**Kick-off: hose-fed cleaning drone with its ground washer**

Façade and solar-park contractors want to stop sending people up on ropes and lifts. We will build them a pressure-washing quadcopter, fed through a hose from a wheeled washer on the ground. Plan for 200 sets a year.

**Washing**
- 10 l/min at 250 bar at the nozzle, through 30 m of hose. Filled, the hose weighs 0.2 kg/m. It ends in the usual M22 x 1.5 coupling with a 14 mm spigot.
- The jet must work from 25° above level to straight down. With the jet level, the nozzle stands at least 150 mm ahead of the rotor discs.
- Detergent is dosed from a tank on board. The tank holds 30 litres, because a tank-fed crop sprayer will share this airframe, with a spray rod under each motor.

**Flight**
- At least 8 minutes per flight with the full hose and a litre of detergent.
- Take-off mass never above 60 kg.
- At most 2.4 m wide over the turning rotors and 2.6 m long, ready to wash.
- The pilot sees the wall by camera, the aircraft senses it, and lamps allow work at dusk.

**When things go wrong**
- If the hose snags, its attachment must hold all the lift that the aircraft can spare.
- On lost power the jet stops. On a lost link the aircraft lands without damage, wherever the jet was pointing.

**Surroundings**
- Outdoors and wet: IP54 for the aircraft.
- The washer runs from a 400 V, 16 A three-phase site socket, stores the hose, and is rolled by one person through an 800 mm doorway.

We have our own sheet-metal, machining, welding and assembly shops. Plastics, castings, extrusions, coatings, printed parts and circuit boards come from regional suppliers.

**Design reasoning**

**What the jet and the hose ask of an aircraft**

1. **Jet.** At 250 bar, water leaves at √(2 × 25 MPa / 1,000 kg/m³) = 224 m/s. At 0.167 kg/s it pushes back with 37 N. A 1.0 mm orifice passes 0.785 mm² × 224 m/s = 10.5 l/min before losses, so that is the nozzle.

2. **Pump below, battery above.** I estimate 124 A at 52 V in the hover, or 6.4 kW. The socket gives 11 kVA and the pump takes 11 A, or 7.6 kVA. The 3.5 kVA left can't also feed the rotors through a cable. So the aircraft carries a 14-cell, 28 Ah battery of 10.5 kg. Using 80 % of it gives 22.4 Ah / 124 A = 10.8 minutes.

3. **Mass.** Airframe 28.5 kg, battery 10.5, hose 6 and detergent 1 make 46 kg.

**Lift inside 2.4 m**

4. **Rotors.** Motors 1,250 mm apart with 900 mm rotors make 2,150 mm.
   - 700 mm rotors would need about 9/7 of the current and leave 8.4 minutes, with hardly any margin.
   - 1,050 mm rotors with the same 350 mm gap would be 2,450 mm wide.

5. **Motors.** Each rotor drives directly from an outrunner rated 7.8 N m, and 14 N m for seconds. The estimates per motor, still to be tested:

| Case | Speed | Torque |
|---|---|---|
| 46 kg | 2,580 rpm | 5.0 N m |
| 60 kg | 2,940 rpm | 6.5 N m |
| 60 kg, jet straight down, rear motors | – | 7.2 N m |
| Full lift, 270 N | 3,950 rpm | 11.6 N m |

   The lower 6001 bearing takes the lift. The upper one floats on a wave spring. The hub is screwed to the bell, so the shaft carries no torque.

6. **Blades.** They fold on 12 mm posts and are moulded in PPS-GF40, which takes up no water. At 4,200 rpm each pulls with 4.5 kN, 28 MPa in its neck. A top bar holds the far end of each post.

7. **Arms and centre.** The arms are 45 x 2 mm 6061 tubes. At full lift the outer clamp's edge sees 270 N × 668 mm / 2,780 mm³ = 65 MPa, of 276. Two 3 mm plates, 57 mm apart, close on split clamps. Carbon laminate would be lighter, but clinched threads need ductile sheet, and I want threads that stay in the plate. Aluminium costs mass, and the battery pays for it.

**Where the hose pulls**

8. **Anchor under the centre of mass.** Spare lift is 4 × 270 − 39 × 9.81 = 700 N. Hung from the nozzle, 1.28 m ahead, that would be 900 N m of pitch. The two front motors can give 2 × 270 × 0.625 = 340 N m. So the hose hangs from an eye at the centre and reaches its coupling in a slack bight. The pull runs through the lance tube (33 MPa), crossbars (74 MPa) and rails (77 MPa) into the legs.

**Getting the nozzle past the rotors**

9. **Fixed boom, tilting nozzle.** A 30 x 1.5 mm tube, 1,200 mm long, is clamped under both crossbars. Tilting the whole boom is the alternative, but pointing down it would hang over a metre below the belly and be landed on. Here only a 122 mm nozzle arm moves, from 30° up to straight down. The jet's line passes through the pivot, so the servo (3 N m rated) carries only the arm's weight, under 0.3 N m, and the hose's stiffness. The hose bends about the pivot, so there is no rotary seal.

10. **A skid that lands first.** Straight down, the nozzle is 25 mm above the floor. A bent strip behind it hangs to 8 mm. At 60 kg the aircraft rocks on its heels when the skid carries 589 N × 228 / 1,352 = 99 N. The boom then sees 100 N × 1,040 mm / 912 mm³ = 114 MPa, of 276. The front crossbar takes 100 N × 1,209 / 170 = 711 N and sees about 150 MPa, of 214.

11. **Valve.** A normally closed solenoid cartridge sits in a brass manifold at the belly. Without power the jet stops. Detergent enters behind the valve, and only while it is shut.

**Thirty litres under a 60 kg limit**

12. **Tank and battery.** The rotomoulded HDPE tank stands on the crossbars, its corners cut back to clear the legs. A recess in its back takes the battery, which slides out aft once a spring bolt is drawn. Its tray hangs from the lower plate, so the tank doesn't carry it. A level sensor keeps the aircraft from arming above 60 kg.

**The washer**

13. 280 bar × 10 l/min is 4.7 kW, so a bought 5.5 kW plunger-pump set fits. A welded steel tube frame on two 250 mm wheels carries it, with the reel above. The unloader's check valve traps pressure in the hose, so a hand ball valve on the reel lets it down before uncoupling.
   - A taut hose can pull the washer with 4 × 270 − (39 + 6) × 9.81 = 639 N, more than its 490 N of weight. So two lashing straps for 2.5 kN each come with it. Before each flight they go round the two tubes under the reel, between upright and reel, and are drawn taut to a fixed point. Should one tube take it all, it sees 639 N × 95 mm / 375 mm³ = 162 MPa at its weld, of 235.
   - The wheels have no brake, and two rubber feet alone are too little on a wet slope. So two rubber chocks come with the washer. At 1 in 10, 49 N pull it downhill. With the wheels chocked, the whole weight grips: that takes a friction of 0.1, and wet rubber has about 0.4.

**Leads in the wet**

14. 10 AWG leads run inside the arms from a power board between the plates. A printed guide keeps them off the cross bolt and dams the tube. Avionics and washing gear hang on separate fused branches, so a short in the pump doesn't take the flight controller. The radar leans back 15°, so that its 14° beam passes over the boom's head.

**How 200 sets a year are made**
- Laser-cut, some folded: plates, trays, brackets, panels.
- Milled or turned: clamps, housings, motor and hub parts, sockets, manifold.
- Extruded to our own section: pod clamps, 93 m a year.
- Sawn or bent tube: arms, boom, landing gear, cart.
- Moulded: blades (1,600 a year), lamp lenses, filler caps.
- Thermoformed ASA: canopy, lower shell, motor hood.
- Printed PA12: lead guides, canopy lugs, plug holder.
- Bought: motors' stators and magnets, controllers, bearings, battery, avionics, radar, camera, lamps, servo, valve, dosing pump, pump set, reel, lashing straps, chocks, hoses, fittings, seals.

**Order of assembly**
1. Weld the rails into the landing loops; fit sleeves and sockets.
2. Bolt belly plate, crossbars and spray gear under the tank; bring the loops in from the sides.
3. Press nuts and standoffs into the lower plate, hang shell and battery tray from it, and set it on the sockets.
4. Build each motor and pod and clamp it to its arm.
5. Fit power board, lower clamp halves, arms, upper halves and upper plate.
6. Fit avionics, canopy and propellers.
7. Bolt on the lance, then slide in the battery.
8. Build the cart, pressure-test the water path, chock the cart and strap it down, and fly with the hose.

For service, once the ground hose is unhooked, the lance comes off by one hose nut, its servo's plug and four bolts. Valve, dosing pump and sensor come off with the tank in place.

**Check against the brief**
- 10 l/min at 250 bar: to be tested. The pump leaves 30 bar for losses, of which 30 m of height takes 3. Friction in the hose would take about 20 more with a 6 mm bore, so its bore is to be settled before it is ordered.
- Jet angle: met, 30° up to straight down.
- Nozzle ahead of the discs: met, 202 mm.
- Width and length: met, 2.15 m and 2.35 m.
- 8 minutes: 10.8 calculated, to be tested. At 60 kg it would be 7.3.
- 60 kg: 46 kg calculated when washing, to be weighed; the arming limit is to be tested.
- 30-litre tank: sized for 30, to be confirmed by filling. **Flying it full is missed**: 21 litres without the hose, 15 with it. Full, it would take off at 39 + 30 = 69 kg. Question to the buyer: may the sprayer fly with 21 litres, or shall we work out an airframe 9 kg lighter?
- Spray rods: a bored stub under each motor takes one.
- Hose coupling: met, an M22 x 1.5 nipple with a 14.1 mm bore.
- Snagged hose: the tubes that carry it see 77 MPa at most, where 6061 bears about 115 even beside a weld; eye, lanyard and mesh grip are to be tested at 700 N. There is no breakaway, so the pilot must free it or land.
- Jet stops without power: met. Landing on the tip skid: to be tested.
- Camera, wall sensing, lamps: fitted, to be tested. On the ground in still air the head lamps could settle 50 K over the air. At 25 °C that is already 75 °C, which burns a hand, so the flight controller cuts them whenever the rotors stand.
- IP54: missed as drawn. The lower shell's four 5 mm drains let in the 1 mm wire of the first digit, so they need screened plugs. The motors' bells are vented, so their windings must be sealed. Then the aircraft is to be tested.
- Washer: 11 A running, of 16, and about 0.6 m wide, of 0.8, met. Its contactor switches the motor straight on, so the starting surge must be checked against the socket's breaker; if that trips, the starter needs a soft start. It weighs about 50 kg, so rolling it alone is to be tried. Chocks hold it on a wet slope, and its straps hold it against a taut hose. Storing the whole hose is missed: two layers on the reel take 25 × π × (0.162 + 0.186) m = 27 m of 30, and a third would stand above the 215 mm flanges. The reel needs larger ones.
- Thinnest margin in steady flight: the rear motors, 7.2 of 7.8 N m. The blades still have to be spun.

**Open points**

The model below doesn't have this yet:
- Sprayer's load: waits for the buyer's answer and doesn't hold up the washing set.
- Lashing straps, chocks, the head lamps' cut-off, the drains' screened plugs, sealed motor windings and the reel's larger flanges: to be added before the first flight.

design.py (build123d, millimetres) builds the pieces and their assembly, and ends with product, the parts list, where each made piece names the folder of its shop programs. Its other words: bodies: what moves as one, the first standing still; joins: how the copies of a body hold; joints: a tree, each at 0 in the pose drawn; stops: copies that meet at the end of a range; cables: drawn only; order: each copy with the way it comes from, and how far; show: about six seconds of the product at work; carries: the load of its use; yearly: how many are made in a year; spec: the ratings, loads, sizes and flows of such a product; drives: what moves each axis; tools: tool points with their payload; balances: it walks, flies, swims or balances. Part 1 of 5:

FILE: design.py
"""Hose-fed pressure-washing quadcopter. The nose points to -y."""

import functools
import math

from build123d import *


BASE = (Align.CENTER, Align.CENTER, Align.MIN)
TOP = (Align.CENTER, Align.CENTER, Align.MAX)
SIDES = (1, -1)
QUADRANTS = ((1, 1), (-1, 1), (-1, -1), (1, -1))
FLIP = Rot(180, 0, 0)
ALONG_X, ALONG_Y = Rot(0, 90, 0), Rot(-90, 0, 0)  # turn a part's z to +x, to +y
CLEAR = {3: 3.4, 4: 4.5, 5: 5.5, 6: 6.6}  # clearance holes
PITCH = {3: 0.5, 4: 0.7, 5: 0.8, 6: 1, 8: 1.25, 16: 1.5}
CLINCH_HOLE, CLINCH_D, CLINCH_BODY, CLINCH_SHANK = {4: 5.4, 5: 6.4}, {4: 7.9, 5: 8.7}, 2, 0.9
CAP_HEAD = {3: 5.5, 4: 7, 5: 8.5, 6: 10}  # ISO 4762
BUTTON_HEAD = {3: (5.7, 1.65), 4: (7.6, 2.2), 5: (9.5, 2.75), 6: (10.5, 3.3)}  # ISO 7380
LOCK_NUT = {4: (7, 5), 5: (8, 6.2), 6: (10, 7)}  # ISO 10511
WASHER = {4: (4.3, 9, 0.8), 6: (6.4, 12, 1.6)}  # ISO 7089
STANDOFF_D = {3: 4.2, 4: 7.1, 5: 7.1}
G14_D, G14_PITCH = 13.16, 1.337  # pipe thread G1/4, ISO 228
CONE_THREAD, CONE_PITCH, CONE_MOUTH, CONE_SOCKET, CONE_DEPTH, CONE_ANGLE, CONE_BORE = 14, 1.5, 10.1, 8, 7, 24, 6  # tube connection 8 L, ISO 8434-1
CONE_L = (CONE_MOUTH - CONE_SOCKET) / 2 / math.tan(math.radians(CONE_ANGLE / 2))
LEAD_IN, PRESS, SHAFT_PRESS = 0.4, 0.02, 0.04


def grid(x, y):
    """Four places, mirrored about both axes."""
    return [(sx * x, sy * y) for sx, sy in QUADRANTS]


def tapped(d, engaged):
    """Depth of a blind hole for a screw that reaches so far into it."""
    return engaged + 3 * PITCH[d]


def polar(radius, angles):
    return [(radius * math.cos(math.radians(a)), radius * math.sin(math.radians(a))) for a in angles]


# Arms
MOTOR_SPACING = 1250
MOTOR_R = MOTOR_SPACING / math.sqrt(2)
ARM_ANGLES = (45, 135, 225, 315)  # rear right, rear left, front left, front right
ARM_Z, ARM_D, ARM_WALL, ARM_LENGTH, ARM_OVERHANG = 534, 45, 2, 837, 65
ARM_ROOT_R = MOTOR_R + ARM_OVERHANG - ARM_LENGTH
ARM_CHAMFER, ARM_DRAIN_X, ARM_DRAIN_D = 0.8, -90, 6
GUIDE_L, GUIDE_NOSE, GUIDE_WALL, GUIDE_PLAY, GUIDE_SLEEVE_D, GUIDE_HOLE_D, GUIDE_HOLE_Y = 18, 3, 1.5, 0.3, 9.5, 13, 11.5  # the lead guide in an arm's root

# Centre frame
PLATE_T, PLATE_GAP, PLATE_INSET, PLATE_CORNER_R = 3, 57, 13, 8
LOWER_PLATE_Z = ARM_Z - PLATE_GAP / 2 - PLATE_T
UPPER_PLATE_Z = ARM_Z + PLATE_GAP / 2
DECK_Z = UPPER_PLATE_Z + PLATE_T
ROOT_CLAMP_RS = (124, 208)
CROSS_BOLT_R = ROOT_CLAMP_RS[0]  # through the inner clamp, which backs the tube all round
ROOT_CLAMP_L, ROOT_CLAMP_W, ROOT_CLAMP_SPLIT, ROOT_BOLT_Y = 68, 16, 1, 28.5
SPACER_D, SPACER_BORE, SPACER_PLACES = 10, 6, grid(40, 136) + grid(138, 42)
STUD_L, STUD_PROUD, ARM_STOP_H, DRIVER_HOLE_D, COAX_HOLE = 72, 7, 16, 11, (100, 145)
TUB_SCREW_PLACES, TUB_STANDOFF_H, HUB_SCREW_R, HUB_STANDOFF_H = grid(100, 22), 6, 64, 10
LOWER_WINDOWS = ((0, 0, 84, 84), (0, 108, 76, 34), (0, -108, 76, 34), (133, 0, 40, 56), (-133, 0, 40, 56))  # x, y, width, length
POWER_MODULE_X = -131
UPPER_WINDOWS = ((0, 106, 76, 40), (0, -97, 50, 30), (96, 0, 28, 44), (-96, 0, 28, 44), (POWER_MODULE_X, 0, 18, 30))
HATCH_D, BRIDGE_SIZE, BRIDGE_Y, BRIDGE_SCREWS = 140, (112, 132), 2, grid(50, 58)  # the power hub and its plugs are reached through the hatch
BRIDGE_TOP = DECK_Z + PLATE_T
CROSS_BOLT_PLACES = polar(CROSS_BOLT_R, ARM_ANGLES)
ROOT_BOLT_PLACES = [tuple((Rot(0, 0, a) * Pos(r, s * ROOT_BOLT_Y)).position)[:2] for a in ARM_ANGLES for r in ROOT_CLAMP_RS for s in SIDES]
STUD_PLACES = ROOT_BOLT_PLACES + SPACER_PLACES  # the studs go in first, and locate the clamps and the spacers
FRAME_BOLT_PLACES = STUD_PLACES + CROSS_BOLT_PLACES
ARM_STOP_PLACES = polar(ARM_ROOT_R - GUIDE_NOSE - STANDOFF_D[5] / 2, ARM_ANGLES)

# Canopy: right half of the plan, from the nose to the tail
CANOPY_PLAN = ((55, -160), (162, -205), (205, -162), (177, 0), (205, 162), (162, 205), (76, 186), (54, 174))
CANOPY_Z, SKIRT_H, SKIRT_DRAFT, SKIRT_INSET = 560, 13, 2, 0.3
RIDGE_X, RIDGE_Y, RIDGE_H = 71, -66, 56
SHELL_T, ROOF_T, SHELL_CORNER_R = 2.2, 2.5, 6
SCOOP_RIM, SCOOP_FLOOR, SCOOP_DEPTH = ((32, 62), (58, 74), (84, 215)), ((26, 84), (42, 92), (58, 215)), 5
WINDOW_Y, WINDOW_SEAT_H, WINDOW_RECESS, WINDOW_FLARE = -18, 43, 48, 45
WINDOW_D, WINDOW_H, WINDOW_RISE, WINDOW_HOLE, WINDOW_SPIGOT = 45, 5, 3, 34, 33.6
CANOPY_SCREW_Y, CANOPY_SCREW_H = 24, 13
LUG_X, LUG_W, LUG_H, LUG_FOOT_H, LUG_NOSE_H, LUG_SCREW = 148, 62, 12, 4, 3, (153, 14)
SEAL_T, SEAL_H, LUG_PLAY = 1.9, 5, 0.3

# Lower shell and nose
TUB_Z, TUB_TOP, TUB_INSET, TUB_DRAFT, TUB_EDGE_R = LOWER_PLATE_Z + PLATE_T - TUB_STANDOFF_H - SHELL_T, 567, 4, 3, 8
TUB_ARM_HOLE, TUB_LEG_HOLE, COLLAR_L = 48, 48, 9
LEG_SEAL_D, LEG_SEAL_T, LEG_SEAL_HOLE, FLOOR_THINNING = 58, 2, (40.6, 36.6), 0.4  # forming thins the shell's floor from outside
GROMMET_XS, GROMMET_Z, GROMMET_HOLE, GROMMET_BORE = (-30, 0, 30), 530, 17, 12
TUB_DRAINS, TUB_DRAIN_D, TUB_HANGER_HOLE = grid(60, 120), 5, 8
TIE_W, TIE_T = 3.6, 1.3
NOSE_Z, NOSE_W, NOSE_H, NOSE_DEPTH, NOSE_CHAMFER = 538, 102, 36, 21, 7
NOSE_EYE_Y, NOSE_LAMP_X, NOSE_LAMP_D, NOSE_LENS_D, NOSE_SCREW_X, NOSE_CABLE_HOLE = -2, 32, 17, 18, 46, 14
NOSE_BEZEL_H, NOSE_BEZEL_W, NOSE_PIP_D, NOSE_PIP_Y = 1.5, 2, 7, 8.5
NOSE_EYES = ((0, NOSE_LENS_D), (NOSE_LAMP_X, NOSE_LAMP_D), (-NOSE_LAMP_X, NOSE_LAMP_D))  # x and diameter
NOSE_EDGE, NOSE_BROW, NOSE_BROW_DEPTH, NOSE_LIP_W = 2, ((24, 10), (18, 15)), 2, 1.5
NOSE_CORNER_R = 1.2  # the cutter leaves it in the brow and beside the pip
NOSE_ROOM_DEPTH, NOSE_SEAT_DEPTH, NOSE_EYE_PLAY, NOSE_TAP_DEPTH = 7, NOSE_DEPTH - 2, 0.3, tapped(3, 6)
NOSE_GASKET_T, NOSE_GAP = 2, 1.3
PARK_SIZE, PARK_SHARE, PARK_Z, PARK_TILT, PARK_PLAY = (35, 24, 34), 0.33, 524, 12, 0.3  # the main plug's holder
WALL_THICKENING = 0.2  # forming leaves the wall so much thicker under it

# Motor pod; x outward along the arm from the motor's axis, z from the arm's axis
POD_CLAMP_X, POD_CLAMP_R, POD_CLAMP_BORE, POD_PAD_W = (-59, 57), 27, 45.2, 45
KEEL_W, KEEL_Z, PINCH_Z, PINCH_XS, SLIT_Y = 20, -35, -29.5, (-44, 0, 42), (-5, -3.5)
POD_SLOT_XS, POD_SLOT_L, POD_SLOT_W, POD_DRAIN_XS, POD_DRAIN_D, LOCK_X, LOCK_HOLE_D = (-22, 22), 26, 5, (-7, 7), 3, 42, 4.2
POD_CABLE_X, POD_CABLE_D = 20, 20
POD_FLOOR_T, POD_FLOOR_SCREWS = 3, [(x, s * 17.5) for x in (-4, 44) for s in SIDES]
HOUSING_PLAN, HOUSING_CORNER_R = ((-95, 27), (-22, 52), (24, 52), (57, 26)), 8
HOUSING_H, HOUSING_WALL, HOUSING_RIM, HOUSING_CHAMFER, HOUSING_BOSS_R, POCKET_R = 19, 3, 4.5, 4, 7, 4.2
HOUSING_SCREWS = [(x, s * y) for x, y in ((-88, 21), (-19, 45), (33, 37)) for s in SIDES]
PHASE_HOLE_X, POD_GASKET_D, POD_GROOVE_W, POD_GROOVE_DEPTH = 40, 1.5, 2.1, 1.15
ESC_X, ESC_SIZE, ESC_EAR_Y = -47, (70, 30, 12), 26
STUB_D, STUB_H, STUB_BORE, STUB_CHAMFER, STUB_COUNTERBORE, STUB_SCREWS = 40, 17, 10, 2, (6.5, 7), ((-12, 3.5), (12, 3.5))
STUB_SEAM_Z, STUB_SEAM_W, STUB_SEAM_DEPTH = -9, 1, 0.5
LENS_FACETS, LENS_R, LENS_TIP_R, LENS_SKIRT, LENS_H, LENS_WALL = 10, 27, 18, 7.5, 21, 2.5
LENS_RING, LENS_RING_DEPTH = (20, 8), 0.7
HOUSING_Z = POD_CLAMP_R + POD_FLOOR_T
MOTOR_Z = HOUSING_Z + HOUSING_H

# Motor
SHAFT_D, BEARING_D, BEARING_W, BEARING_RING_D = 12, 28, 8, 17.1  # 6001 with rubber seals, ISO 15
BEARING_ZS = (0, 27)
FLOAT_PLAY, PRELOAD_GAP, PRELOAD_SPRING = 0.02, 1.5, (27.5, 23.5, 0.4)  # the upper bearing slides in its seat, on a wave spring: outside, bore, strip
CARRIER_H = BEARING_ZS[1] + BEARING_W
CARRIER_PILOT_D, CARRIER_PILOT_H, CARRIER_BASE_D, CARRIER_BASE_H, CARRIER_SHOULDER_D, CARRIER_WAIST_D = 34, 2, 58, 7, 43, 24
MOTOR_SCREWS = polar(25, (45, 135, 225, 315))
STATOR_Z, STATOR_D, STATOR_BORE, STATOR_H, STATOR_SLOTS, COIL_OVERHANG = 8, 100, 40, 25, 36, 2.5
MAGNET_Z, MAGNET_RING_D, MAGNET_H, MAGNET_POLES, AIR_GAP = STATOR_Z, 111, STATOR_H, 42, 0.5
BELL_D, BELL_Z, BELL_RIM_H, BELL_TOP, BELL_PAD_D, BELL_PAD_Z, BELL_ROOM_D = 115, 2, 40, 44, 50, 37, 108
VENTS, VENT_Z, VENT_H, VENT_CUTTER_D, VENT_R = 12, 33.5, 3, 16, 61
SHAFT_HEAD_D, SHAFT_HEAD_H, SHAFT_SHORT, BEARING_SPACER_D, BEARING_SPACER_BORE, END_WASHER_T = 16, 3, 0.5, 16, 12.2, 2
GLUE_GAP = 0.06

# Propeller hub; z from the top of the bell
PIVOT_R, PIVOT_D, HUB_T, HUB_H, HUB_D, HUB_BOSS_D, HUB_EAR_D = 43, 12, 5, 21, 54, 24, 28
SPIGOT_D, SPIGOT_PLAY, SPIGOT_H = 10, 0.04, 2.7  # each pivot post enters the top bar, which so takes half of the blade's pull
HUB_SCREWS = polar(17, (45, 135, 225, 315))
FOLD_POST_D, FOLD_POSTS, FOLD_ANGLE = 7, grid(24.4, 15), 90
TOP_BAR_T, TOP_BAR_W = 3, 26
EYE_D, EYE_BORE, EYE_H, BUSH_FLANGE_D, BUSH_FLANGE_T, BUSH_L, BUSH_PLAY = 36, 15, 13, 24, 1, 6.3, 0.15
EYE_T, EYE_SLEEVE_D, EYE_FILLET = 6.2, 21, 1  # the blade's neck runs on round the pivot as a disc, with a sleeve for the bushes
FOLD_SPRING, SPRING_BITE = (22, 13, 0.3), 0.1  # 90 N on the upper bush holds a folded blade with 0.3 N m
BLADE_Z = HUB_T + BUSH_FLANGE_T + EYE_H / 2

# Rotor blade; x from its pivot
BLADE_AZIMUTHS, ROTOR_HANDS = (-42, 42, -42, 42), (1, -1, 1, -1)  # 1 turns anticlockwise, seen from above
# x, leading edge, trailing edge, height of each, thickness, share of aerofoil in the section.
# The blade rises about 2.5 degrees, so that its own pull takes the lift's bending off the root.
# Its mass lies forward and its plastic takes up no water: first torsion at 280 Hz, 2 degrees of twist at 4,200 rpm, and no flutter below 5,200
BLADE_ROWS = ((0, 15, -15, 0, 0, 6, 0), (22, 15, -15, 0, 0, 6, 0), (50, 15, -27, 5.5, -4.5, 6.2, 0.6), (85, 15, -44, 8, -12, 6.4, 1),
              (105, 15, -45, 8.5, -12, 6.4, 1), (200, 15, -34, 12.5, -3, 6, 1), (300, 15, -23, 17, 7, 4.6, 1), (407, 15, -12, 20.5, 14.5, 2.6, 1))
BLADE_STATIONS = (0, 10, 20, 32, 46, 62, 78, 95, 115, 140, 170, 205, 245, 285, 320, 350, 375, 395, 407)
BLADE_CAMBER, BLADE_LAND = 0.035, 0.9

# Landing gear; the rear right leg
LEG_D, LEG_WALL, LEG_BEND_R = 25, 1.5, 55
SLEEVE_D, SLEEVE_MOUTH, SLEEVE_ON_SKID, SLEEVE_ON_LEG = 30, 23.5, 55, 4
LEG_TOP = Vector(150, 106, LOWER_PLATE_Z)  # where the leg's axis meets the lower plate
LEG_FOOT = Vector(246, 310, SLEEVE_D / 2)  # where the axes of leg and skid meet
LEG_WAY = (LEG_FOOT - LEG_TOP).normalized()
LEG_LEAN = LEG_WAY.get_angle(Vector(0, 0, -1))
SOCKET_HEAD_D, SOCKET_HEAD_L, SOCKET_D, SOCKET_L, SOCKET_FLOOR, SOCKET_BOLT_Z, SOCKET_PLAY = 38, 16, 31, 52, 20, -40, 0.1
SOCKET_SCREWS = polar(11, (90, 225, 315))  # all three lie beside the arm, under holes in the upper plate
RAIL_D, RAIL_WALL, RAIL_Z = 22, 2, 156
CROSSBAR, CROSSBAR_WALL, CROSSBAR_L, CROSSBAR_Y, ACCESS_D = 20, 1.5, 460, 85, 11.5
CROSSBAR_Z = RAIL_Z + RAIL_D / 2
BELLY_Z = CROSSBAR_Z + CROSSBAR

# Tank; z from its flat bottom
TANK_Z, TANK_H, TANK_X, TANK_Y, TANK_WALL = 233, 245, 236, 204, 3
TANK_DECK_Y, TANK_DECK_R, TANK_BROW, TANK_LEDGE, TANK_STEP_R = 180, 20, (190, 217), (180, 154), 30  # the brow: y and z; the ledge under it: z of its top and its foot
TANK_SIDE_R, TANK_CHIN_R, TANK_BELLY_R, TANK_EDGE_R, TANK_RIM_R, TANK_BLEND_R = 44, 30, 42, 10, 7, 2
SUMP_H, SUMP_TOP_X, SUMP_BOTTOM_X, SUMP_Y, SUMP_R = 33, 136, 70, 170, 60
SUMP_PAD_D, SUMP_PAD_H = 20, 10  # a pad over each crossbar bears the sump, 7 above the nearest bolt
NOTCH_LOW, NOTCH_HIGH, NOTCH_R = (172, 150), (131, 91), 20  # the corners make room for the legs
TOWER_X, TOWER_W, TOWER_H, TOWER_KNEE, TOWER_ROOT, TOWER_SADDLE, TOWER_R = 300, 86, 247, 147, 94, 208, 7
NECK_D, NECK_STEM_D, NECK_FLARE, NECK_H, NECK_MOUTH, NECK_PITCH = 72, 62, (7, 17), 35, 50, 3  # z from the top of the tower
NECK_HOLE, NECK_SPIGOT = 56, 55.6
BAY_X, BAY_FRONT, BAY_FLOOR = 105, -130, 94  # battery recess
OUTLET_PLACE, OUTLET_D = (18, -45), 16
FOOT_X, FOOT_D, FOOT_PAD_D, FOOT_PAD_T, FOOT_FLARE, FOOT_HOLE = 166, 28, 52, 4, 14, (7, 14)  # each pad fills the floor between the sump and the side
CAP_D, CAP_H, CAP_T, CAP_SKIRT_T, CAP_FLUTES, FLUTE_D, FLUTE_DEPTH = 101, 22, 3, 3.4, 24, 14, 1.7
CAP_GASKET_D, CAP_GASKET_T, CAP_GASKET_SQUEEZE, UNDERCUT_D, UNDERCUT_H = 73, 2, 0.3, 73.5, 4.5  # the gasket stays in the undercut behind the thread
CAP_SEAT_D, UNDERCUT_SHORT = 68, 0.3  # the grooving tool stops short of the moulded seat
BREATHER_D, MEMBRANE_D, MEMBRANE_T = 3, 20, 0.4  # lets air follow the detergent

# Battery and its tray
TRAY_T, TRAY_BEND_R, TRAY_Z, TRAY_STANDOFF_H = 2, 2, 337, 12
TRAY_H, TRAY_LIP_H = LOWER_PLATE_Z + PLATE_T - TRAY_STANDOFF_H - TRAY_Z, 144  # it hangs from the lower plate, clear of the tank
TRAY_X, TRAY_FLANGE_X, TRAY_WALL_YS, TRAY_FRONT, TRAY_REAR = 94, 114, (-50, 175), -55, 245
TRAY_LIP_X, TRAY_LIP_Y, TRAY_LIP_NOTCH = 72, -182, (29, 10)
TRAY_SCREW_X, TRAY_SCREW_YS = 106, (-40, 45, 150)
TRAY_SCREWS = [(s * TRAY_SCREW_X, y) for s in SIDES for y in TRAY_SCREW_YS]
TRAY_SIDE_WINDOWS, TRAY_FLOOR_WINDOW = ((10, 70, 90, 104), (115, 70, 90, 104)), (0, 66, 130, 180)  # middle and size of each
TRAY_FRONT_WINDOW, TRAY_LIP_WINDOW = (0, 86, 110, 80), (0, -95, 100, 50)
BATTERY_SIZE, BATTERY_PLAY, BATTERY_GRIP, BATTERY_GRIP_Z, BATTERY_GRIP_D = (182, 250, 132), 1, (120, 44), 45, 16
BATTERY_PLUG_Z, PLUG_SIZE, PLUG_PIN_X, PLUG_PIN_D, PLUG_PIN_L = 103, (46, 36, 30), 11, 8, 15
BUMPER_D, BUMPER_L, BUMPER_SQUEEZE, BUMPER_X, BUMPER_Z = 20, 25, 0.5, 45, 26
KEEPER_L, KEEPER_H, KEEPER_T, KEEPER_LEAD_IN, KEEPER_SCREW_YS = 220, 14, 8, (14, 5), (-85, 85)
LATCH_PIN_D, LATCH_REACH, LATCH_TRAVEL, LATCH_FLANGE, LATCH_BARREL, LATCH_STUD_X, LATCH_GRIP = 8, 9, 8, (46, 16, 4), (14, 26), 17, (22, 8)
BATTERY_Y = TRAY_FRONT + TRAY_T + BUMPER_L - BUMPER_SQUEEZE + BATTERY_SIZE[1] / 2  # so far aft that it balances the lance, and its grip stands clear of the tank
LATCH_Y = BATTERY_Y + (BATTERY_SIZE[1] + LATCH_PIN_D) / 2
BATTERY_DRAW = TRAY_REAR - BATTERY_Y + BATTERY_SIZE[1] / 2
KEEPER_Y, KEEPER_Z = sum(TRAY_WALL_YS) / 2, TRAY_T + BATTERY_SIZE[2] + BATTERY_PLAY + KEEPER_H / 2

# Belly plate and manifold
BELLY_T, BELLY_BEND_R, BELLY_X, BELLY_Y, BELLY_BOLT_X = 3, 3, 125, 95, 112
TONGUE_X, TONGUE_Y, TONGUE_H, OUTLET_WINDOW_D = 45, -230, 68, 40
RADAR_TILT, RADAR_RISE = 15, 40  # the tongue leans back, so that the radar's beam, 14 degrees high, passes over the lance's head; its middle lies so far up the tongue
RADAR_SIZE, RADAR_SCREWS, RADAR_LEAD_D, RADAR_LEAD_PLACE, RADAR_LEAD_Y = (112, 78, 20), grid(20, 18), 10, (-98, -34), -12
TONGUE_BEND = 90 + RADAR_TILT
TONGUE_SETBACK = (BELLY_BEND_R + BELLY_T) * math.tan(math.radians(TONGUE_BEND / 2))
MANIFOLD_PLACE, MANIFOLD_L, MANIFOLD_W = (97, 40), 64, 26  # the mouth of the valve's cavity, which faces right
MANIFOLD_TOP, MANIFOLD_BAR, MANIFOLD_BOTTOM, MANIFOLD_PILLAR, MANIFOLD_R, MANIFOLD_SCREW_Y = 18, 12, -25, 12, 5.5, 8  # z from the valve's axis
VALVE_THREAD, VALVE_THREAD_L, VALVE_STEPS, VALVE_STROKE = 16, 11.5, ((16, 16), (14, 30), (12, 38), (6, 54)), 3  # the cavity: diameter and depth
SEAL_RECESS_D, SEAL_RECESS_DEPTH, SEAL_RECESS_ANGLE = 17.8, 2.4, 15  # its mouth is the port M16 x 1.5 of ISO 6149-1
NOSE_SEAL_LEAD_IN = 20  # degrees a side, from the inlet gallery into the sealing bore
INLET_X, WATER_OUT_X, PORT_DEPTH, PORT_DRILL, DOSE_THREAD, DOSE_THREAD_L = -21, -51, 16, 7, 8, 8
PUMP_PLACE, PUMP_SIZE, PUMP_EARS = (-52, -9), (38, 108, 46), ((0, 60), (0, -60))  # ears from each unit's middle, seen from above
JUNCTION_PLACE, JUNCTION_SIZE, JUNCTION_EARS = (-100, 22), (44, 70, 36), ((14, 41), (-14, -41))
SENSOR_PLACE, SENSOR_SIZE, SENSOR_EARS = (88, -45), (24, 28, 18), ((0, 20), (0, -20))
INLET_THREAD, INLET_PITCH, INLET_BORE, INLET_HEX_H, INLET_L = 22, 1.5, 14.1, 7, 21  # the M22 x 1.5 coupling of pressure washers, for a 14 spigot
VALVE_SEAT_Z, VALVE_SEAT_D, POPPET_D, POPPET_L, COIL_D, COIL_L = -27, 4.5, 8, 54, 34, 46
SOAP_TUBE_Z = 178

# Lance: a fixed boom, ahead of the hanging hose, at whose tip only the nozzle tilts. It is fitted for washing and comes off by four bolts
LANCE_D, LANCE_WALL, LANCE_L, LANCE_BUSH_BORE, LANCE_BUSH_L, LANCE_BUSH_T = 30, 1.5, 1200, 21, 12, 3
LANCE_CLAMP_L, LANCE_CLAMP_H, LANCE_CLAMP_W, LANCE_CLAMP_BORE, LANCE_CLAMP_SLIT, LANCE_BOLT_X = 50, 39, 14, 30.1, 1.5, 20
NOZZLE_PIVOT = Vector(0, -1155, CROSSBAR_Z - LANCE_CLAMP_H / 2)  # level, the nozzle stands 200 beyond the rotors' discs; straight down, it is still 17 above the tip skid's shoe
NOZZLE_RANGE, HOSE_BEND_R, HEAD_CLAMP_Y = (-30, 90), 45, 60  # the lance's hose bends about the pivot; y from the pivot
HEAD_OUTLINE = ((26, 69), (-66, 69), (-66, -27), (-28, -27), (-28, 30), (26, 51))
SERVO_SIZE, SERVO_PLACE, SERVO_EARS = (40, 56, 34), (-46, 14), grid(10, 34)
SERVO_DISC_D, SERVO_DISC_T, SERVO_SHAFT_D, SERVO_PILOT_D, SERVO_DISC_SCREWS = 26, 4, 10, 8, polar(9, (45, 135, 225, 315))
NOZZLE_ARM_T, NOZZLE_ARM_BEND_R, NOZZLE_ARM_W, NOZZLE_ARM_L, HOLDER_HOLE = 3, 3, 28, 92, 14.3
HOLDER_HEX, HOLDER_L, HOLDER_STUB_L, HOLDER_RELIEF, HOLDER_CHAMFER = 22, 20, 20, (11.7, 2.5), 0.9  # the stub is an 8 L bulkhead end, ISO 8434-1
NOZZLE_HEX, NOZZLE_L, ORIFICE_D = 19, 10, 1  # hexagon and holder's face take the 16.5 seal of ISO 1179-2
LANCE_HOSE_D, LANCE_HOSE_BORE, FERRULE_D, ELBOW_DROP, ELBOW_L, HOLDER_NUT = 9.5, 5, 13, 20, 32, (21, 7)
ADAPTOR_HEX_H, ADAPTOR_L, CONE_NUT_HEX, CONE_NUT_THREAD_L, CONE_NUT_BACK, CONE_COLLAR = 7, 17, 17, 8, 6, (12, 3)  # the collar, on which a swivel nut bears: diameter and reach
TIP_SKID_T, TIP_SKID_BEND_R, TIP_SKID_WS, TIP_SKID_KNEE_Y, TIP_SKID_TAIL = 4, 4, (56, 26), 40, 9  # y from the pivot; the tail lies behind the bolts
TIP_SKID_LEG, TIP_SKID_SHOE, TIP_SKID_BENDS = 119, 32, (82, 110)  # the shoe hangs 8 above the floor
ANCHOR_SIZE, ANCHOR_EYE, ANCHOR_WIRE_D = (54, 14, 2), (20, 22), 5  # the hose hangs here, under the centre of mass

# Electronics
BOARD_T = 1.6
POWER_HUB_W, POWER_HUB_T, POWER_HUB_CORNER_R, BATTERY_LEAD_HOLE = 110, 3, 6, 8.5
BATTERY_PADS, REGULATOR_PLUG, LAMP_INLET, BUS_PLUG_Y, LAMP_PLUG_Y = ((-34.5, 22), (-22, 34.5)), (13, 13), (16, -16), 19, -20  # on the hub, whose edges face the arms
AVIONICS_PLUG, BUS_INLET = (-16, -13), (0, -12)
TERMINAL_R, TERMINAL_Y = 33, 8
PAYLOAD_BOARD, PAYLOAD_CORNER_R, PAYLOAD_Y, PAYLOAD_HOLES, PAYLOAD_STANDOFF_H = (84, 56), 3, -96, grid(37.5, 23.5), 8
CONTROLLER_SIZE, CONTROLLER_Y, DAMPER_T = (72, 48, 17), 42, 2
MODULE_SIZE, MODULE_X, MODULE_SCREW_Y = (44, 64, 18), 92, 38
POWER_MODULE_SIZE, POWER_MODULE_SCREW_Y = (26, 48, 14), 29
GNSS_D, GNSS_H, GNSS_SCREW_X, EAR_T = 54, 29, 33, 3
ANTENNA_D, ANTENNA_H, ANTENNA_PLACE = 36, 12, (146, -68)  # a pair, whose baseline gives the heading
WHIP_D, WHIP_L, WHIP_KNEE, WHIP_STUD_L, WHIP_SHARE = 10, 100, 22, 12, 0.62
WHIP_SEAL_T, WHIP_GAP = 1.5, 1.3
COUPLING_D, COUPLING_DROP, COUPLING_L, HOSE_D, HOSE_GRIP_D, HOSE_GRIP_L, HOSE_GRIP_Y = 28, 40, 40, 12, 15, 120, 250

# Ground washer; x forward toward its pump from between its uprights, y to its left
CART_PLACE, CART_HEADING = (-840, -80), 143
CART_Y, CART_TUBE, GUARD_TUBE, CART_WALL, CART_BEND_R = 190, 25, 20, 1.5, 50
WHEEL_D, WHEEL_RIM_D, WHEEL_W, WHEEL_Y, AXLE_X, AXLE_D, AXLE_L = 250, 186, 56, 250, 150, 16, 572
CLIP_D, CLIP_GROOVE_D, CLIP_T, WHEEL_PLAY = 23, 12, 1.3, 0.5  # DIN 6799
CHASSIS_Z, CHASSIS_JOINT_Z, CHASSIS_DIP, CHASSIS_FOOT_Z, CHASSIS_NOSE = WHEEL_D / 2, 630, (450, 510), 42, (680, 215)
HANDLE_KNEE_Z, HANDLE_TOP, BUFFER_X, BUFFER_D = 945, (-200, 1095), 586, 40
SHELF_Z, SHELF_X, GUARD_KNEE_X, GUARD_CHIN_X, GUARD_TOP = 690, 320, 470, 800, (860, 350)
BEARER_XS, BEARER_L, MOUNT_Y = (130, 350), 410, 60
EARTH_Z, EARTH_LUG_T, CORD_D, COIL_X, COIL_R, COIL_TURNS, MAINS_PLUG_D, MAINS_PLUG_L = 570, 1, 9, 330, 150, 5, 56, 125
PANEL_T, PANEL_BEND_R, PANEL_FLANGE_X, REAR_PANEL_Z, REAR_PANEL_BOLTS, BOX_PLATE_Z, BOX_PLATE_BOLTS = 1, 2, 18, (150, 515), (260, 465), (660, 915), (745, 860)
APRON_YS, APRON_RISE, APRON_HOLE_Z, APRON_HOLE_D = (120, 185), 35, 690, 8  # the box plate's lower edge rises toward the uprights
HANDLE_SLEEVE_D, HANDLE_SLEEVE_WALL, HANDLE_SLEEVE_L = 28, 1.4, 40
LOUVRE_L, LOUVRE_W, LOUVRE_YS, LOUVRE_Z, LOUVRE_PITCH, LOUVRES, CORD_WINDOW = 50, 7, (10, -48, -106), 225, 15, 14, (130, 300, 80, 230)
PANEL_SEAM, PANEL_CAP_PLACE, PANEL_CAP_D, PANEL_CAP_HOLE = (54, 312, 3, 206), (62, 448), 38, 32
RIB_T, RIB_W, RIB_FIELD_W, RIB_FIELD_ZS = 2, 6, 170, (214, 431, 498)  # ribs frame the louvres and the rating plate's field
RIB_RAIL_Y, RIB_RAIL_ZS, RIB_POST_Z = 196, (153, 173), 250
HOOD_PROFILE, HOOD_RADII = ((25, 200), (25, 590), (140, 612), (330, 565), (520, 455), (520, 200)), (0, 70, 150, 200, 0, 0)
HOOD_Y, HOOD_T, HOOD_EDGE_R, HOOD_DRAFT, HOOD_FRONT, HOOD_RIM_Z, HOOD_HOLE_D, HOOD_SEAM = 165, 1.8, 45, 3, 470, 250, 7.5, 0.8
HOOD_RECESS, HOOD_RECESS_DEPTH, HOOD_SCREWS = ((95, 190), (95, 490), (440, 320), (440, 190)), 4, ((190, 385), (385, 290))
HOOD_LABEL_RECESS = ((140, 503), (140, 533), (410, 446), (340, 418))
WASHER_AXIS_Z, WASHER_MOTOR_D, WASHER_MOTOR_X, CRANKCASE_X, PUMP_HEAD_X, UNLOADER_X, UNLOADER_TOP, PUMP_SPIGOT_D = 330, 190, (110, 440), 590, 700, 735, 405, 56
SWITCHGEAR_SIZE = (210, 90, 80)
BOX_SIZE, BOX_Y, BOX_Z, BOX_SCREWS, BUTTON_YS, GLAND_YS = (270, 205, 140), -45, 812, grid(110, 75), (40, -30), (95, -50, -90)
BOX_DOOR_T, BOX_DOOR_LAP, BOX_FLANGE_W, BOX_FLANGE_T = 16, 2, 15, 2
REEL_X, REEL_Z, REEL_D, REEL_DRUM_D, REEL_Y, REEL_AXLE_D, REEL_BOLT_XS, REEL_TURNS = 175, 815, 215, 150, 160, 20, (120, 230), 25
REEL_INLET_L, DUMP_W, DUMP_AXIS_Z, DUMP_INLET_L, DUMP_BALL_Y, DUMP_OUTLET_Y = 14, 26, 38, 44, 32, 66  # the dump valve on the reel's right end
DUMP_BALL_D, DUMP_BORE, DUMP_STEM_D, DUMP_STOP_R, DUMP_STOP_D, DUMP_LEVER, DUMP_TURN = 14, 4, 7, 8, 3, (80, 14, 3), 90


# Helpers

def mirrored(half):
    """A closed outline from its right half."""
    return [*half, *((-x, y) for x, y in reversed(half))]


def rounded_outline(points, radii):
    """A polygon with a radius of its own at each corner."""
    with BuildSketch() as outline:
        Polygon(*points, align=None)
        for point, radius in zip(points, radii):
            if radius:
                fillet(outline.vertices().sort_by_distance((*point, 0))[0], radius)
    return outline.sketch


def sharp_edges(part):
    """The edges of a solid at which two faces meet at an angle."""
    normals = {}
    for face in part.faces():
        for edge in face.edges():
            normals.setdefault(edge, []).append(face.normal_at(edge @ 0.5))
    return [edge for edge, pair in normals.items() if len(pair) == 2 and pair[0].get_angle(pair[1]) > 8]


def turned(*points):
    """A solid of revolution about z from the corners (diameter, z) of its section."""
    with BuildPart() as part:
        with BuildSketch(Plane.XZ):
            Polygon(*((d / 2, z) for d, z in points), align=None)
        revolve(axis=Axis.Z)
    return part.part


def ring(outside, bore, height, lead_in=0):
    with BuildPart() as part:
        Cylinder(outside / 2, height, align=BASE)
        Hole(bore / 2)
        if lead_in:
            chamfer(part.edges().filter_by(GeomType.CIRCLE), lead_in)
    return part.part


def bent_tube(points, d, wall, radius):
    with BuildPart() as tube:
        with BuildLine() as path:
            FilletPolyline(*points, radius=radius)
        with BuildSketch(Plane(points[0], z_dir=Vector(points[1]) - Vector(points[0]))):
            Circle(d / 2)
            if wall:
                Circle(d / 2 - wall, mode=Mode.SUBTRACT)
        sweep(path=path.wire())
    return tube.part


def bent_strip(points, thickness, radius):
    """The section of a bent sheet whose middle runs through the points."""
    with BuildSketch() as section:
        with BuildLine():
            FilletPolyline(*points, radius=radius + thickness / 2)
        trace(line_width=thickness)
    return section.sketch


def windows_sketch(windows):
    """Round-cornered windows from (x, y, width, length)."""
    with BuildSketch() as openings:
        for x, y, width, length in windows:
            with Locations((x, y)):
                RectangleRounded(width, length, PLATE_CORNER_R)
    return openings.sketch


def hexagon(flats, height):
    with BuildPart() as nut:
        with BuildSketch():
            RegularPolygon(flats / 2, 6, major_radius=False)
        extrude(amount=height)
    return nut.part


# Canopy, lower shell and nose

def plan_sketch(inset, radius, wall=0.0):
    """The canopy's plan, drawn in by inset, of which wall is the thickness of a shell with corners of that radius."""
    with BuildSketch() as plan:
        Polygon(*mirrored(CANOPY_PLAN), align=None)
        offset(amount=wall - inset, kind=Kind.INTERSECTION)
        fillet(plan.vertices(), radius)
        if wall:
            offset(amount=-wall)
    return plan.sketch


def roof_height(y):
    """Height of the canopy's rear facet."""
    return RIDGE_H - (RIDGE_H - SKIRT_H) * (y - RIDGE_Y) / (CANOPY_PLAN[5][1] - RIDGE_Y)


def roof_facets():
    """The hipped roof as a solid that stands on the plan."""
    nose, front, front_side, _, rear_side, rear = ((x, y, SKIRT_H) for x, y in CANOPY_PLAN[:6])
    ridge = (RIDGE_X, RIDGE_Y, RIDGE_H)
    flip = lambda p: (-p[0], p[1], p[2])
    drop = lambda p: (p[0], p[1], -SKIRT_H)
    right = [(ridge, nose, front), (ridge, front, front_side), (ridge, front_side, rear_side), (ridge, rear_side, rear)]
    rim = [nose, front, front_side, rear_side, rear]
    rim += [flip(p) for p in reversed(rim)]
    facets = [*right, *([flip(p) for p in f] for f in right), (ridge, flip(ridge), flip(nose), nose), (ridge, rear, flip(rear), flip(ridge)),
              *((a, b, drop(b), drop(a)) for a, b in zip(rim, rim[1:] + rim[:1])), [drop(p) for p in rim]]
    return Solid(Shell([Face(Wire.make_polygon(f)) for f in facets])).fix()


def skirt_inset(height):
    return SKIRT_INSET + height * math.tan(math.radians(SKIRT_DRAFT))


@functools.cache
def canopy_form(inset=0.0, past=0.0):
    """The canopy as a solid, carried on below its rim by past; with an inset, the room inside it."""
    slope = math.degrees(math.atan2(RIDGE_H - SKIRT_H, CANOPY_PLAN[5][1] - RIDGE_Y))
    drop = inset * ROOF_T / SHELL_T
    rear_facet = Plane((0, 0, roof_height(0) - drop)).rotated((-slope, 0, 0))
    recess = WINDOW_RECESS + 2 * inset * math.tan(math.radians(45 - WINDOW_FLARE / 2))
    with BuildPart() as form:
        for height in (-past, RIDGE_H):
            with BuildSketch(Plane.XY.offset(height)):
                add(plan_sketch(inset + skirt_inset(height), SHELL_CORNER_R, inset))
        loft(ruled=True)
        add(Pos(0, 0, -drop) * roof_facets(), mode=Mode.INTERSECT)
        for outline, height in ((SCOOP_FLOOR, -SCOOP_DEPTH), (SCOOP_RIM, 1)):
            with BuildSketch(rear_facet.offset(height)):
                Polygon(*mirrored(outline), align=None)
        loft(ruled=True, mode=Mode.SUBTRACT)
        with BuildSketch(Plane((0, WINDOW_Y, WINDOW_SEAT_H - inset))):
            RectangleRounded(recess, recess, SHELL_CORNER_R)
        extrude(amount=RIDGE_H - WINDOW_SEAT_H + inset, taper=-WINDOW_FLARE, mode=Mode.SUBTRACT)
    return form.part


def on_wall(a, b, share, inset, z, lean):
    """A place on a shell's wall, at a share of the way from plan corner a to b. Its z points out, tipped up by lean."""
    a, b = Vector(*a), Vector(*b)
    along = (b - a).normalized()
    out = Vector(along.Y, -along.X, 0)
    normal = out * math.cos(math.radians(lean)) + Vector(0, 0, math.sin(math.radians(lean)))
    return Plane(a + (b - a) * share - out * inset + Vector(0, 0, z), x_dir=along, z_dir=normal).location


def on_tub(a, b, share, z):
    return on_wall(a, b, share, TUB_INSET + (TUB_TOP - z) * math.tan(math.radians(TUB_DRAFT)), z - TUB_Z, -TUB_DRAFT)


WAIST_SHARE = CANOPY_SCREW_Y / CANOPY_PLAN[4][1]
RIGHT_CANOPY_SCREWS = [on_wall(*CANOPY_PLAN[k:k + 2], share, skirt_inset(CANOPY_SCREW_H), CANOPY_SCREW_H, SKIRT_DRAFT) for k, share in ((2, 1 - WAIST_SHARE), (3, WAIST_SHARE))]
CANOPY_SCREWS = [Rot(0, 0, turn) * place for turn in (0, 180) for place in RIGHT_CANOPY_SCREWS]
NOSE_SEAT = on_tub(mirrored(CANOPY_PLAN)[-1], CANOPY_PLAN[0], 0.5, NOSE_Z)
GROMMET_SEATS = [on_tub(*mirrored(CANOPY_PLAN)[7:9], 0.5, GROMMET_Z) * Pos(-x, 0) for x in GROMMET_XS]
WHIP_SEATS = [on_tub(*mirrored(CANOPY_PLAN)[k:k + 2], share, GROMMET_Z) for k, share in ((5, WHIP_SHARE), (9, 1 - WHIP_SHARE))]
PARK_SEAT = on_tub(*CANOPY_PLAN[5:7], PARK_SHARE, PARK_Z)
ARM_SEATS = [Rot(0, 0, a - 45) * on_tub(*CANOPY_PLAN[4:6], 0.5, ARM_Z) for a in ARM_ANGLES]


def make_canopy():
    with BuildPart() as canopy:
        add(canopy_form())
        add(canopy_form(SHELL_T), mode=Mode.SUBTRACT)
        with Locations((0, WINDOW_Y, WINDOW_SEAT_H)):
            Hole(WINDOW_HOLE / 2, 2 * SHELL_T)
        with Locations(*CANOPY_SCREWS):
            Hole(CLEAR[3] / 2, 2 * SHELL_T)
    return canopy.part


def make_roof_window():
    """An opal dome over the satellite receiver's status lamp."""
    with BuildPart() as window:
        with BuildSketch(Plane.XZ):
            with BuildLine():
                Polyline((0, WINDOW_H + WINDOW_RISE), (0, -SHELL_T), (WINDOW_SPIGOT / 2, -SHELL_T), (WINDOW_SPIGOT / 2, 0), (WINDOW_D / 2, 0), (WINDOW_D / 2, WINDOW_H))
                TangentArc((0, WINDOW_H + WINDOW_RISE), (WINDOW_D / 2, WINDOW_H), tangent=(1, 0))
            make_face()
        revolve(axis=Axis.Z)
    return window.part


def make_canopy_lug():
    """Stands on the upper plate and reaches over the lower shell's rim to the canopy's waist."""
    lift = Pos(0, 0, CANOPY_Z - DECK_Z)
    with BuildPart() as lug:
        with BuildSketch(Plane.XZ):
            Polygon((LUG_X, 0), (LUG_X + 16, 0), (LUG_X + 16 + LUG_NOSE_H, LUG_NOSE_H), (LUG_X + 40, LUG_NOSE_H), (LUG_X + 40, LUG_H), (LUG_X + 14, LUG_H), (LUG_X + 10, LUG_FOOT_H), (LUG_X, LUG_FOOT_H), align=None)
        extrude(amount=LUG_W / 2, both=True)
        add(lift * canopy_form(SHELL_T + LUG_PLAY), mode=Mode.INTERSECT)
        with Locations(*((LUG_SCREW[0], s * LUG_SCREW[1], LUG_FOOT_H) for s in SIDES)):
            Hole(CLEAR[3] / 2)
        with Locations(*(lift * place for place in RIGHT_CANOPY_SCREWS)):
            Hole(4 / 2, SHELL_T + LUG_PLAY + 7)
    return lug.part


def make_canopy_seal():
    """Foam tape round the lower shell's rim, which the canopy squeezes by a third."""
    with BuildPart() as seal:
        extrude(plan_sketch(TUB_INSET - SEAL_T, SHELL_CORNER_R), SEAL_H)
        extrude(plan_sketch(TUB_INSET + 0.2, TUB_EDGE_R + 5), SEAL_H, mode=Mode.SUBTRACT)
    return seal.part


def tub_form(inset=0.0, past=0.0):
    """The lower shell as a solid, carried on above its rim by past; with an inset, the room inside it."""
    height = TUB_TOP - TUB_Z + past
    with BuildPart() as form:
        with BuildSketch(Plane.XY.offset(height)):
            add(plan_sketch(TUB_INSET + inset - past * math.tan(math.radians(TUB_DRAFT)), TUB_EDGE_R + 5, inset))
        extrude(amount=inset - height, taper=TUB_DRAFT)
        fillet(form.faces().sort_by(Axis.Z)[0].edges(), TUB_EDGE_R - inset)
    return form.part


def tub_holes():
    """Place, diameter and depth of each hole in the lower shell."""
    return [*((Pos(seat.position) * Rot(0, 0, a) * Rot(0, 90, 0) * Pos(0, 0, 4), TUB_ARM_HOLE, 24) for seat, a in zip(ARM_SEATS, ARM_ANGLES)),
            *((Pos(x, y) * FLIP, TUB_LEG_HOLE, 5) for x, y in grid(LEG_TOP.X, LEG_TOP.Y + 1)),
            *((Pos(x, y) * FLIP, CLEAR[5], 5) for x, y in TUB_SCREW_PLACES),
            *((Pos(x, y) * FLIP, TUB_HANGER_HOLE, 5) for x, y in TRAY_SCREWS),
            *((Pos(x, y) * FLIP, TUB_DRAIN_D, 5) for x, y in TUB_DRAINS),
            *((seat, GROMMET_HOLE, 5) for seat in GROMMET_SEATS),
            *((seat, CLEAR[6], 5) for seat in WHIP_SEATS),
            *((PARK_SEAT * Pos(s * PLUG_PIN_X, 0), CLEAR[3], 5) for s in SIDES),
            (NOSE_SEAT * Pos(0, NOSE_EYE_Y), NOSE_CABLE_HOLE, 5),
            *((NOSE_SEAT * Pos(s * NOSE_SCREW_X, 0), CLEAR[3], 5) for s in SIDES)]


def make_lower_shell():
    with BuildPart() as tub:
        add(tub_form())
        add(tub_form(SHELL_T), mode=Mode.SUBTRACT)
        for place, d, depth in tub_holes():
            with Locations(place):
                Hole(d / 2, depth)
    return tub.part

def make_leg_seal():
    """Closes the lower shell's floor round a leaning leg socket."""
    with BuildPart() as seal:
        with BuildSketch():
            Circle(LEG_SEAL_D / 2)
            SlotOverall(*LEG_SEAL_HOLE, mode=Mode.SUBTRACT)
        extrude(amount=LEG_SEAL_T)
    return seal.part


def nose_outline():
    x, y = NOSE_W / 2, NOSE_H / 2
    return rounded_outline(mirrored(((x, -y), (x, y - NOSE_CHAMFER), (x - NOSE_CHAMFER, y))), (9, 3, 3, 3, 3, 9))


def make_nose_gasket():
    """Squeezed by a third between the nose and the lower shell."""
    with BuildPart() as gasket:
        with BuildSketch():
            add(nose_outline())
            offset(amount=-0.5)
            with Locations((0, NOSE_EYE_Y)):
                SlotCenterToCenter(2 * NOSE_LAMP_X - 4, NOSE_LAMP_D + 3, mode=Mode.SUBTRACT)
            with Locations(*((s * NOSE_SCREW_X, 0) for s in SIDES)):
                Circle(CLEAR[3] / 2, mode=Mode.SUBTRACT)
        extrude(amount=NOSE_GASKET_T)
    return gasket.part


def nose_bezels():
    """The feet of the three bezels; the camera's runs into the pip over it."""
    with BuildSketch() as bezels:
        for x, d in NOSE_EYES:
            with Locations((x, NOSE_EYE_Y)):
                Circle(d / 2 + NOSE_BEZEL_W)
        with Locations((0, NOSE_PIP_Y)):
            Circle(NOSE_PIP_D / 2)
        offset(amount=NOSE_CORNER_R)
        offset(amount=-NOSE_CORNER_R)
    return bezels.sketch


def nose_brow():
    with BuildSketch() as brow:
        Polygon(*mirrored(NOSE_BROW), align=None)
        with Locations((0, NOSE_PIP_Y)):
            Circle(NOSE_PIP_D / 2, mode=Mode.SUBTRACT)
        offset(amount=-NOSE_CORNER_R)
        offset(amount=NOSE_CORNER_R)
    return brow.sketch


def nose_wiring_room():
    with BuildSketch() as room, Locations((0, NOSE_EYE_Y)):
        SlotCenterToCenter(2 * NOSE_LAMP_X, NOSE_LAMP_D + 3)
    return room.sketch


def make_nose_housing():
    """The heat sink of the lamps and the camera, which are glued into its bare bores; z points forward from the gasket."""
    front = Pos(0, 0, NOSE_DEPTH)
    with BuildPart() as nose:
        extrude(nose_outline(), NOSE_DEPTH)
        chamfer(nose.faces().sort_by(Axis.Z)[-1].edges(), NOSE_EDGE)
        extrude(front * nose_brow(), -NOSE_BROW_DEPTH, mode=Mode.SUBTRACT)
        extrude(front * nose_bezels(), NOSE_BEZEL_H, taper=45)
        extrude(nose_wiring_room(), NOSE_ROOM_DEPTH, mode=Mode.SUBTRACT)
        for x, d in NOSE_EYES:
            with Locations(Pos(x, NOSE_EYE_Y) * FLIP):
                CounterBoreHole(d / 2 - NOSE_LIP_W, (d + NOSE_EYE_PLAY) / 2, NOSE_SEAT_DEPTH)
        with Locations(*(Pos(s * NOSE_SCREW_X, 0) * FLIP for s in SIDES)):
            Hole(3 / 2, NOSE_TAP_DEPTH)
    return nose.part


def make_plug_holder():
    """Takes the main plug's pins while the battery is changed. z out of the lower shell's rear wall, y up; its face looks upward, so that the plug stays in."""
    width, height, depth = PARK_SIZE
    face = Pos(0, 0, depth) * Rot(-PARK_TILT, 0, 0)
    with BuildPart() as holder:
        with BuildSketch():
            RectangleRounded(width, height, 4)
        extrude(amount=depth + height)
        split(bisect_by=Plane(face), keep=Keep.BOTTOM)
        with Locations(*(face * Pos(s * PLUG_PIN_X, 0) for s in SIDES)):
            CounterSinkHole((PLUG_PIN_D + PARK_PLAY) / 2, PLUG_PIN_D / 2 + 1, PLUG_PIN_L + 1, 90)
        with Locations(*(Pos(s * PLUG_PIN_X, 0) * FLIP for s in SIDES)):
            Hole(4 / 2, 8)
    return holder.part


# Centre frame

def socket_places():
    """Each leg socket: z up its leg, x level."""
    ways = [Vector(sx * LEG_WAY.X, sy * LEG_WAY.Y, LEG_WAY.Z) for sx, sy in QUADRANTS]
    return [Plane((x, y, LEG_TOP.Z), x_dir=(way.Y, -way.X, 0), z_dir=-way).location for (x, y), way in zip(grid(LEG_TOP.X, LEG_TOP.Y), ways)]


SOCKET_SEAT = Rot(-LEG_LEAN, 0, 0)  # the lower plate's underside, seen from a socket
SOCKET_SCREW_PLACES = [tuple((socket * SOCKET_SEAT * Pos(x, y)).position)[:2] for socket in socket_places() for x, y in SOCKET_SCREWS]
POWER_HUB_SCREWS = polar(HUB_SCREW_R, (0, 90, 180, 270))
PAYLOAD_SCREWS = [(x, PAYLOAD_Y + y) for x, y in PAYLOAD_HOLES]
LUG_SCREWS = grid(*LUG_SCREW)
MODULE_SCREWS = grid(MODULE_X, MODULE_SCREW_Y) + [(POWER_MODULE_X, s * POWER_MODULE_SCREW_Y) for s in SIDES]
GNSS_SCREWS = [(s * GNSS_SCREW_X, WINDOW_Y) for s in SIDES]
DECK_TAPS = LUG_SCREWS + MODULE_SCREWS + BRIDGE_SCREWS
COAX_HOLES = [(s * COAX_HOLE[0], COAX_HOLE[1]) for s in SIDES]
LOWER_PLATE_HOLES = ((CLINCH_HOLE[5], FRAME_BOLT_PLACES), (CLEAR[5], SOCKET_SCREW_PLACES), (STANDOFF_D[4], TUB_SCREW_PLACES + POWER_HUB_SCREWS), (STANDOFF_D[5], TRAY_SCREWS + ARM_STOP_PLACES))
UPPER_PLATE_HOLES = ((CLEAR[5], FRAME_BOLT_PLACES), (HATCH_D, [(0, 0)]), (STANDOFF_D[3], PAYLOAD_SCREWS), (3, DECK_TAPS), (DRIVER_HOLE_D, SOCKET_SCREW_PLACES), (GROMMET_HOLE, COAX_HOLES))


def centre_plate(holes, windows):
    with BuildPart() as plate:
        with BuildSketch():
            add(plan_sketch(PLATE_INSET, PLATE_CORNER_R))
            add(windows_sketch(windows), mode=Mode.SUBTRACT)
            for d, places in holes:
                with Locations(*places):
                    Circle(d / 2, mode=Mode.SUBTRACT)
        extrude(amount=PLATE_T)
    return plate.part


def make_lower_plate():
    return centre_plate(LOWER_PLATE_HOLES, LOWER_WINDOWS)


def make_upper_plate():
    return centre_plate(UPPER_PLATE_HOLES, UPPER_WINDOWS)


def make_avionics_bridge():
    """Carries the flight controller and the satellite receiver over the hatch; the leads pass on both sides of it."""
    with BuildPart() as bridge:
        with BuildSketch():
            with Locations((0, BRIDGE_Y)):
                RectangleRounded(*BRIDGE_SIZE, PLATE_CORNER_R / 2)
            for d, places in ((CLEAR[3], BRIDGE_SCREWS), (3, GNSS_SCREWS)):
                with Locations(*places):
                    Circle(d / 2, mode=Mode.SUBTRACT)
        extrude(amount=PLATE_T)
    return bridge.part


def clamp_holes(height, xs):
    return [Pos(x, height / 2) * ALONG_Y for x in xs]


ROOT_CLAMP_HOLES = clamp_holes(PLATE_GAP, (-ROOT_BOLT_Y, 0, ROOT_BOLT_Y))


def make_root_clamp():
    """Half of a split clamp; z along the tube, its flat back on the +y side."""
    with BuildPart() as clamp:
        with BuildSketch():
            with Locations((0, ROOT_CLAMP_SPLIT / 2)):
                Rectangle(ROOT_CLAMP_L, (PLATE_GAP - ROOT_CLAMP_SPLIT) / 2, align=(Align.CENTER, Align.MIN))
            Circle(ARM_D / 2, mode=Mode.SUBTRACT)
        extrude(amount=ROOT_CLAMP_W / 2, both=True)
        with Locations(*ROOT_CLAMP_HOLES):
            Hole(CLEAR[5] / 2)
    return clamp.part


def make_spacer():
    return ring(SPACER_D, SPACER_BORE, PLATE_GAP)


def make_arm():
    """x outward from the motor's axis."""
    with BuildPart() as arm:
        with BuildSketch(Plane.YZ.offset(ARM_OVERHANG)):
            Circle(ARM_D / 2)
            Circle(ARM_D / 2 - ARM_WALL, mode=Mode.SUBTRACT)
        extrude(amount=-ARM_LENGTH)
        chamfer(arm.faces().sort_by(Axis.X)[-1].outer_wire().edges(), ARM_CHAMFER)
        with Locations((CROSS_BOLT_R - MOTOR_R, 0, 0)):
            Hole(CLEAR[5] / 2)
        with Locations(Pos(LOCK_X, 0, 0) * Rot(90, 0, 0)):
            Hole(LOCK_HOLE_D / 2)
        with Locations((ARM_DRAIN_X, 0, 0)):
            Cylinder(ARM_DRAIN_D / 2, ARM_D, align=TOP, mode=Mode.SUBTRACT)
        with BuildSketch():
            SlotCenterPoint((ARM_OVERHANG, 0), (POD_CABLE_X, 0), POD_CABLE_D)
        extrude(amount=ARM_D, mode=Mode.SUBTRACT)
    return arm.part


def make_lead_guide():
    """Keeps the leads off the cross bolt and the tube's edge, dams the arm against water, and leads it into its clamps; x outward from the arm's root."""
    seat = ARM_D - 2 * ARM_WALL - GUIDE_PLAY
    room = seat - 2 * GUIDE_WALL
    with BuildPart() as guide:
        add(ALONG_X * turned((0, -GUIDE_NOSE), (seat, -GUIDE_NOSE), (ARM_D - GUIDE_PLAY, -1), (ARM_D - GUIDE_PLAY, 0), (seat, 0), (seat, GUIDE_L), (room, GUIDE_L), (room, 0), (0, 0)))
        with Locations((CROSS_BOLT_R - ARM_ROOT_R, 0, 0)):
            Cylinder(GUIDE_SLEEVE_D / 2, seat - GUIDE_WALL)
            Hole(CLEAR[5] / 2 + GUIDE_PLAY / 2)
        with Locations(*(Pos(0, s * GUIDE_HOLE_Y, 0) * ALONG_X for s in SIDES)):
            Hole(GUIDE_HOLE_D / 2, GUIDE_NOSE)
    return guide.part


# Motor pod

def pod_clamp_section():
    with BuildSketch() as section:
        Circle(POD_CLAMP_R)
        Rectangle(POD_PAD_W, POD_CLAMP_R, align=(Align.CENTER, Align.MIN))
        Rectangle(KEEL_W, -KEEL_Z, align=(Align.CENTER, Align.MAX))
        fillet([v for v in section.vertices() if abs(v.X) > 1 and (v.Y > POD_CLAMP_R - 0.1 or v.Y < KEEL_Z + 0.1)], 1)
        Circle(POD_CLAMP_BORE / 2, mode=Mode.SUBTRACT)
    return section.sketch


def make_pod_clamp():
    start, end = POD_CLAMP_X
    with BuildPart() as clamp:
        with BuildSketch(Plane.YZ.offset(start)):
            add(pod_clamp_section())
        extrude(amount=end - start)
        with Locations((0, SLIT_Y[0], 0)):
            Box(2 * (end - start), SLIT_Y[1] - SLIT_Y[0], -2 * KEEL_Z, align=(Align.CENTER, Align.MIN, Align.MAX), mode=Mode.SUBTRACT)
        with BuildSketch(Plane.XZ):
            with Locations(*((x, 0) for x in POD_SLOT_XS)):
                SlotOverall(POD_SLOT_L, POD_SLOT_W, rotation=90)
            with Locations(*((x, 0) for x in POD_DRAIN_XS)):
                Circle(POD_DRAIN_D / 2)
            with Locations((LOCK_X, 0), *((x, PINCH_Z) for x in PINCH_XS)):
                Circle(4 / 2)
        extrude(amount=POD_CLAMP_R + 1, both=True, mode=Mode.SUBTRACT)
        with Locations(*(Pos(x, SLIT_Y[0], PINCH_Z) * Rot(90, 0, 0) for x in PINCH_XS)):
            Cylinder(CLEAR[4] / 2, KEEL_W / 2, align=BASE, mode=Mode.SUBTRACT)
        with Locations((POD_CABLE_X, 0, 0)):
            Cylinder(POD_CABLE_D / 2, ARM_D, align=BASE, mode=Mode.SUBTRACT)
        with Locations(*((x, y, POD_CLAMP_R) for x, y in POD_FLOOR_SCREWS)):
            Hole(4 / 2, tapped(4, 7))
        with Locations(*(Pos(x, y, KEEL_Z) * FLIP for x, y in STUB_SCREWS)):
            Hole(3 / 2, tapped(3, 6))
    return clamp.part


def housing_plan():
    points = [*HOUSING_PLAN, *((x, -y) for x, y in reversed(HOUSING_PLAN))][::-1]
    return rounded_outline(points, [HOUSING_CORNER_R] * len(points))


def housing_pocket():
    with BuildSketch() as pocket:
        add(housing_plan())
        offset(amount=-HOUSING_RIM)
        with Locations(*HOUSING_SCREWS):
            Circle(HOUSING_BOSS_R, mode=Mode.SUBTRACT)
        offset(amount=-POCKET_R)
        offset(amount=POCKET_R)
    return pocket.sketch


POD_FLOOR_HOLES = ((CLEAR[4], POD_FLOOR_SCREWS), (CLEAR[3], HOUSING_SCREWS), (POD_CABLE_D, [(POD_CABLE_X, 0)]), (3, [(ESC_X, s * ESC_EAR_Y) for s in SIDES]))


def make_pod_floor():
    with BuildPart() as floor:
        with BuildSketch():
            add(housing_plan())
            for d, places in POD_FLOOR_HOLES:
                with Locations(*places):
                    Circle(d / 2, mode=Mode.SUBTRACT)
        extrude(amount=POD_FLOOR_T)
    return floor.part


def round_pocket(reach):
    """The housing's pocket, grown into its rim."""
    return offset(housing_pocket(), reach, mode=Mode.PRIVATE)
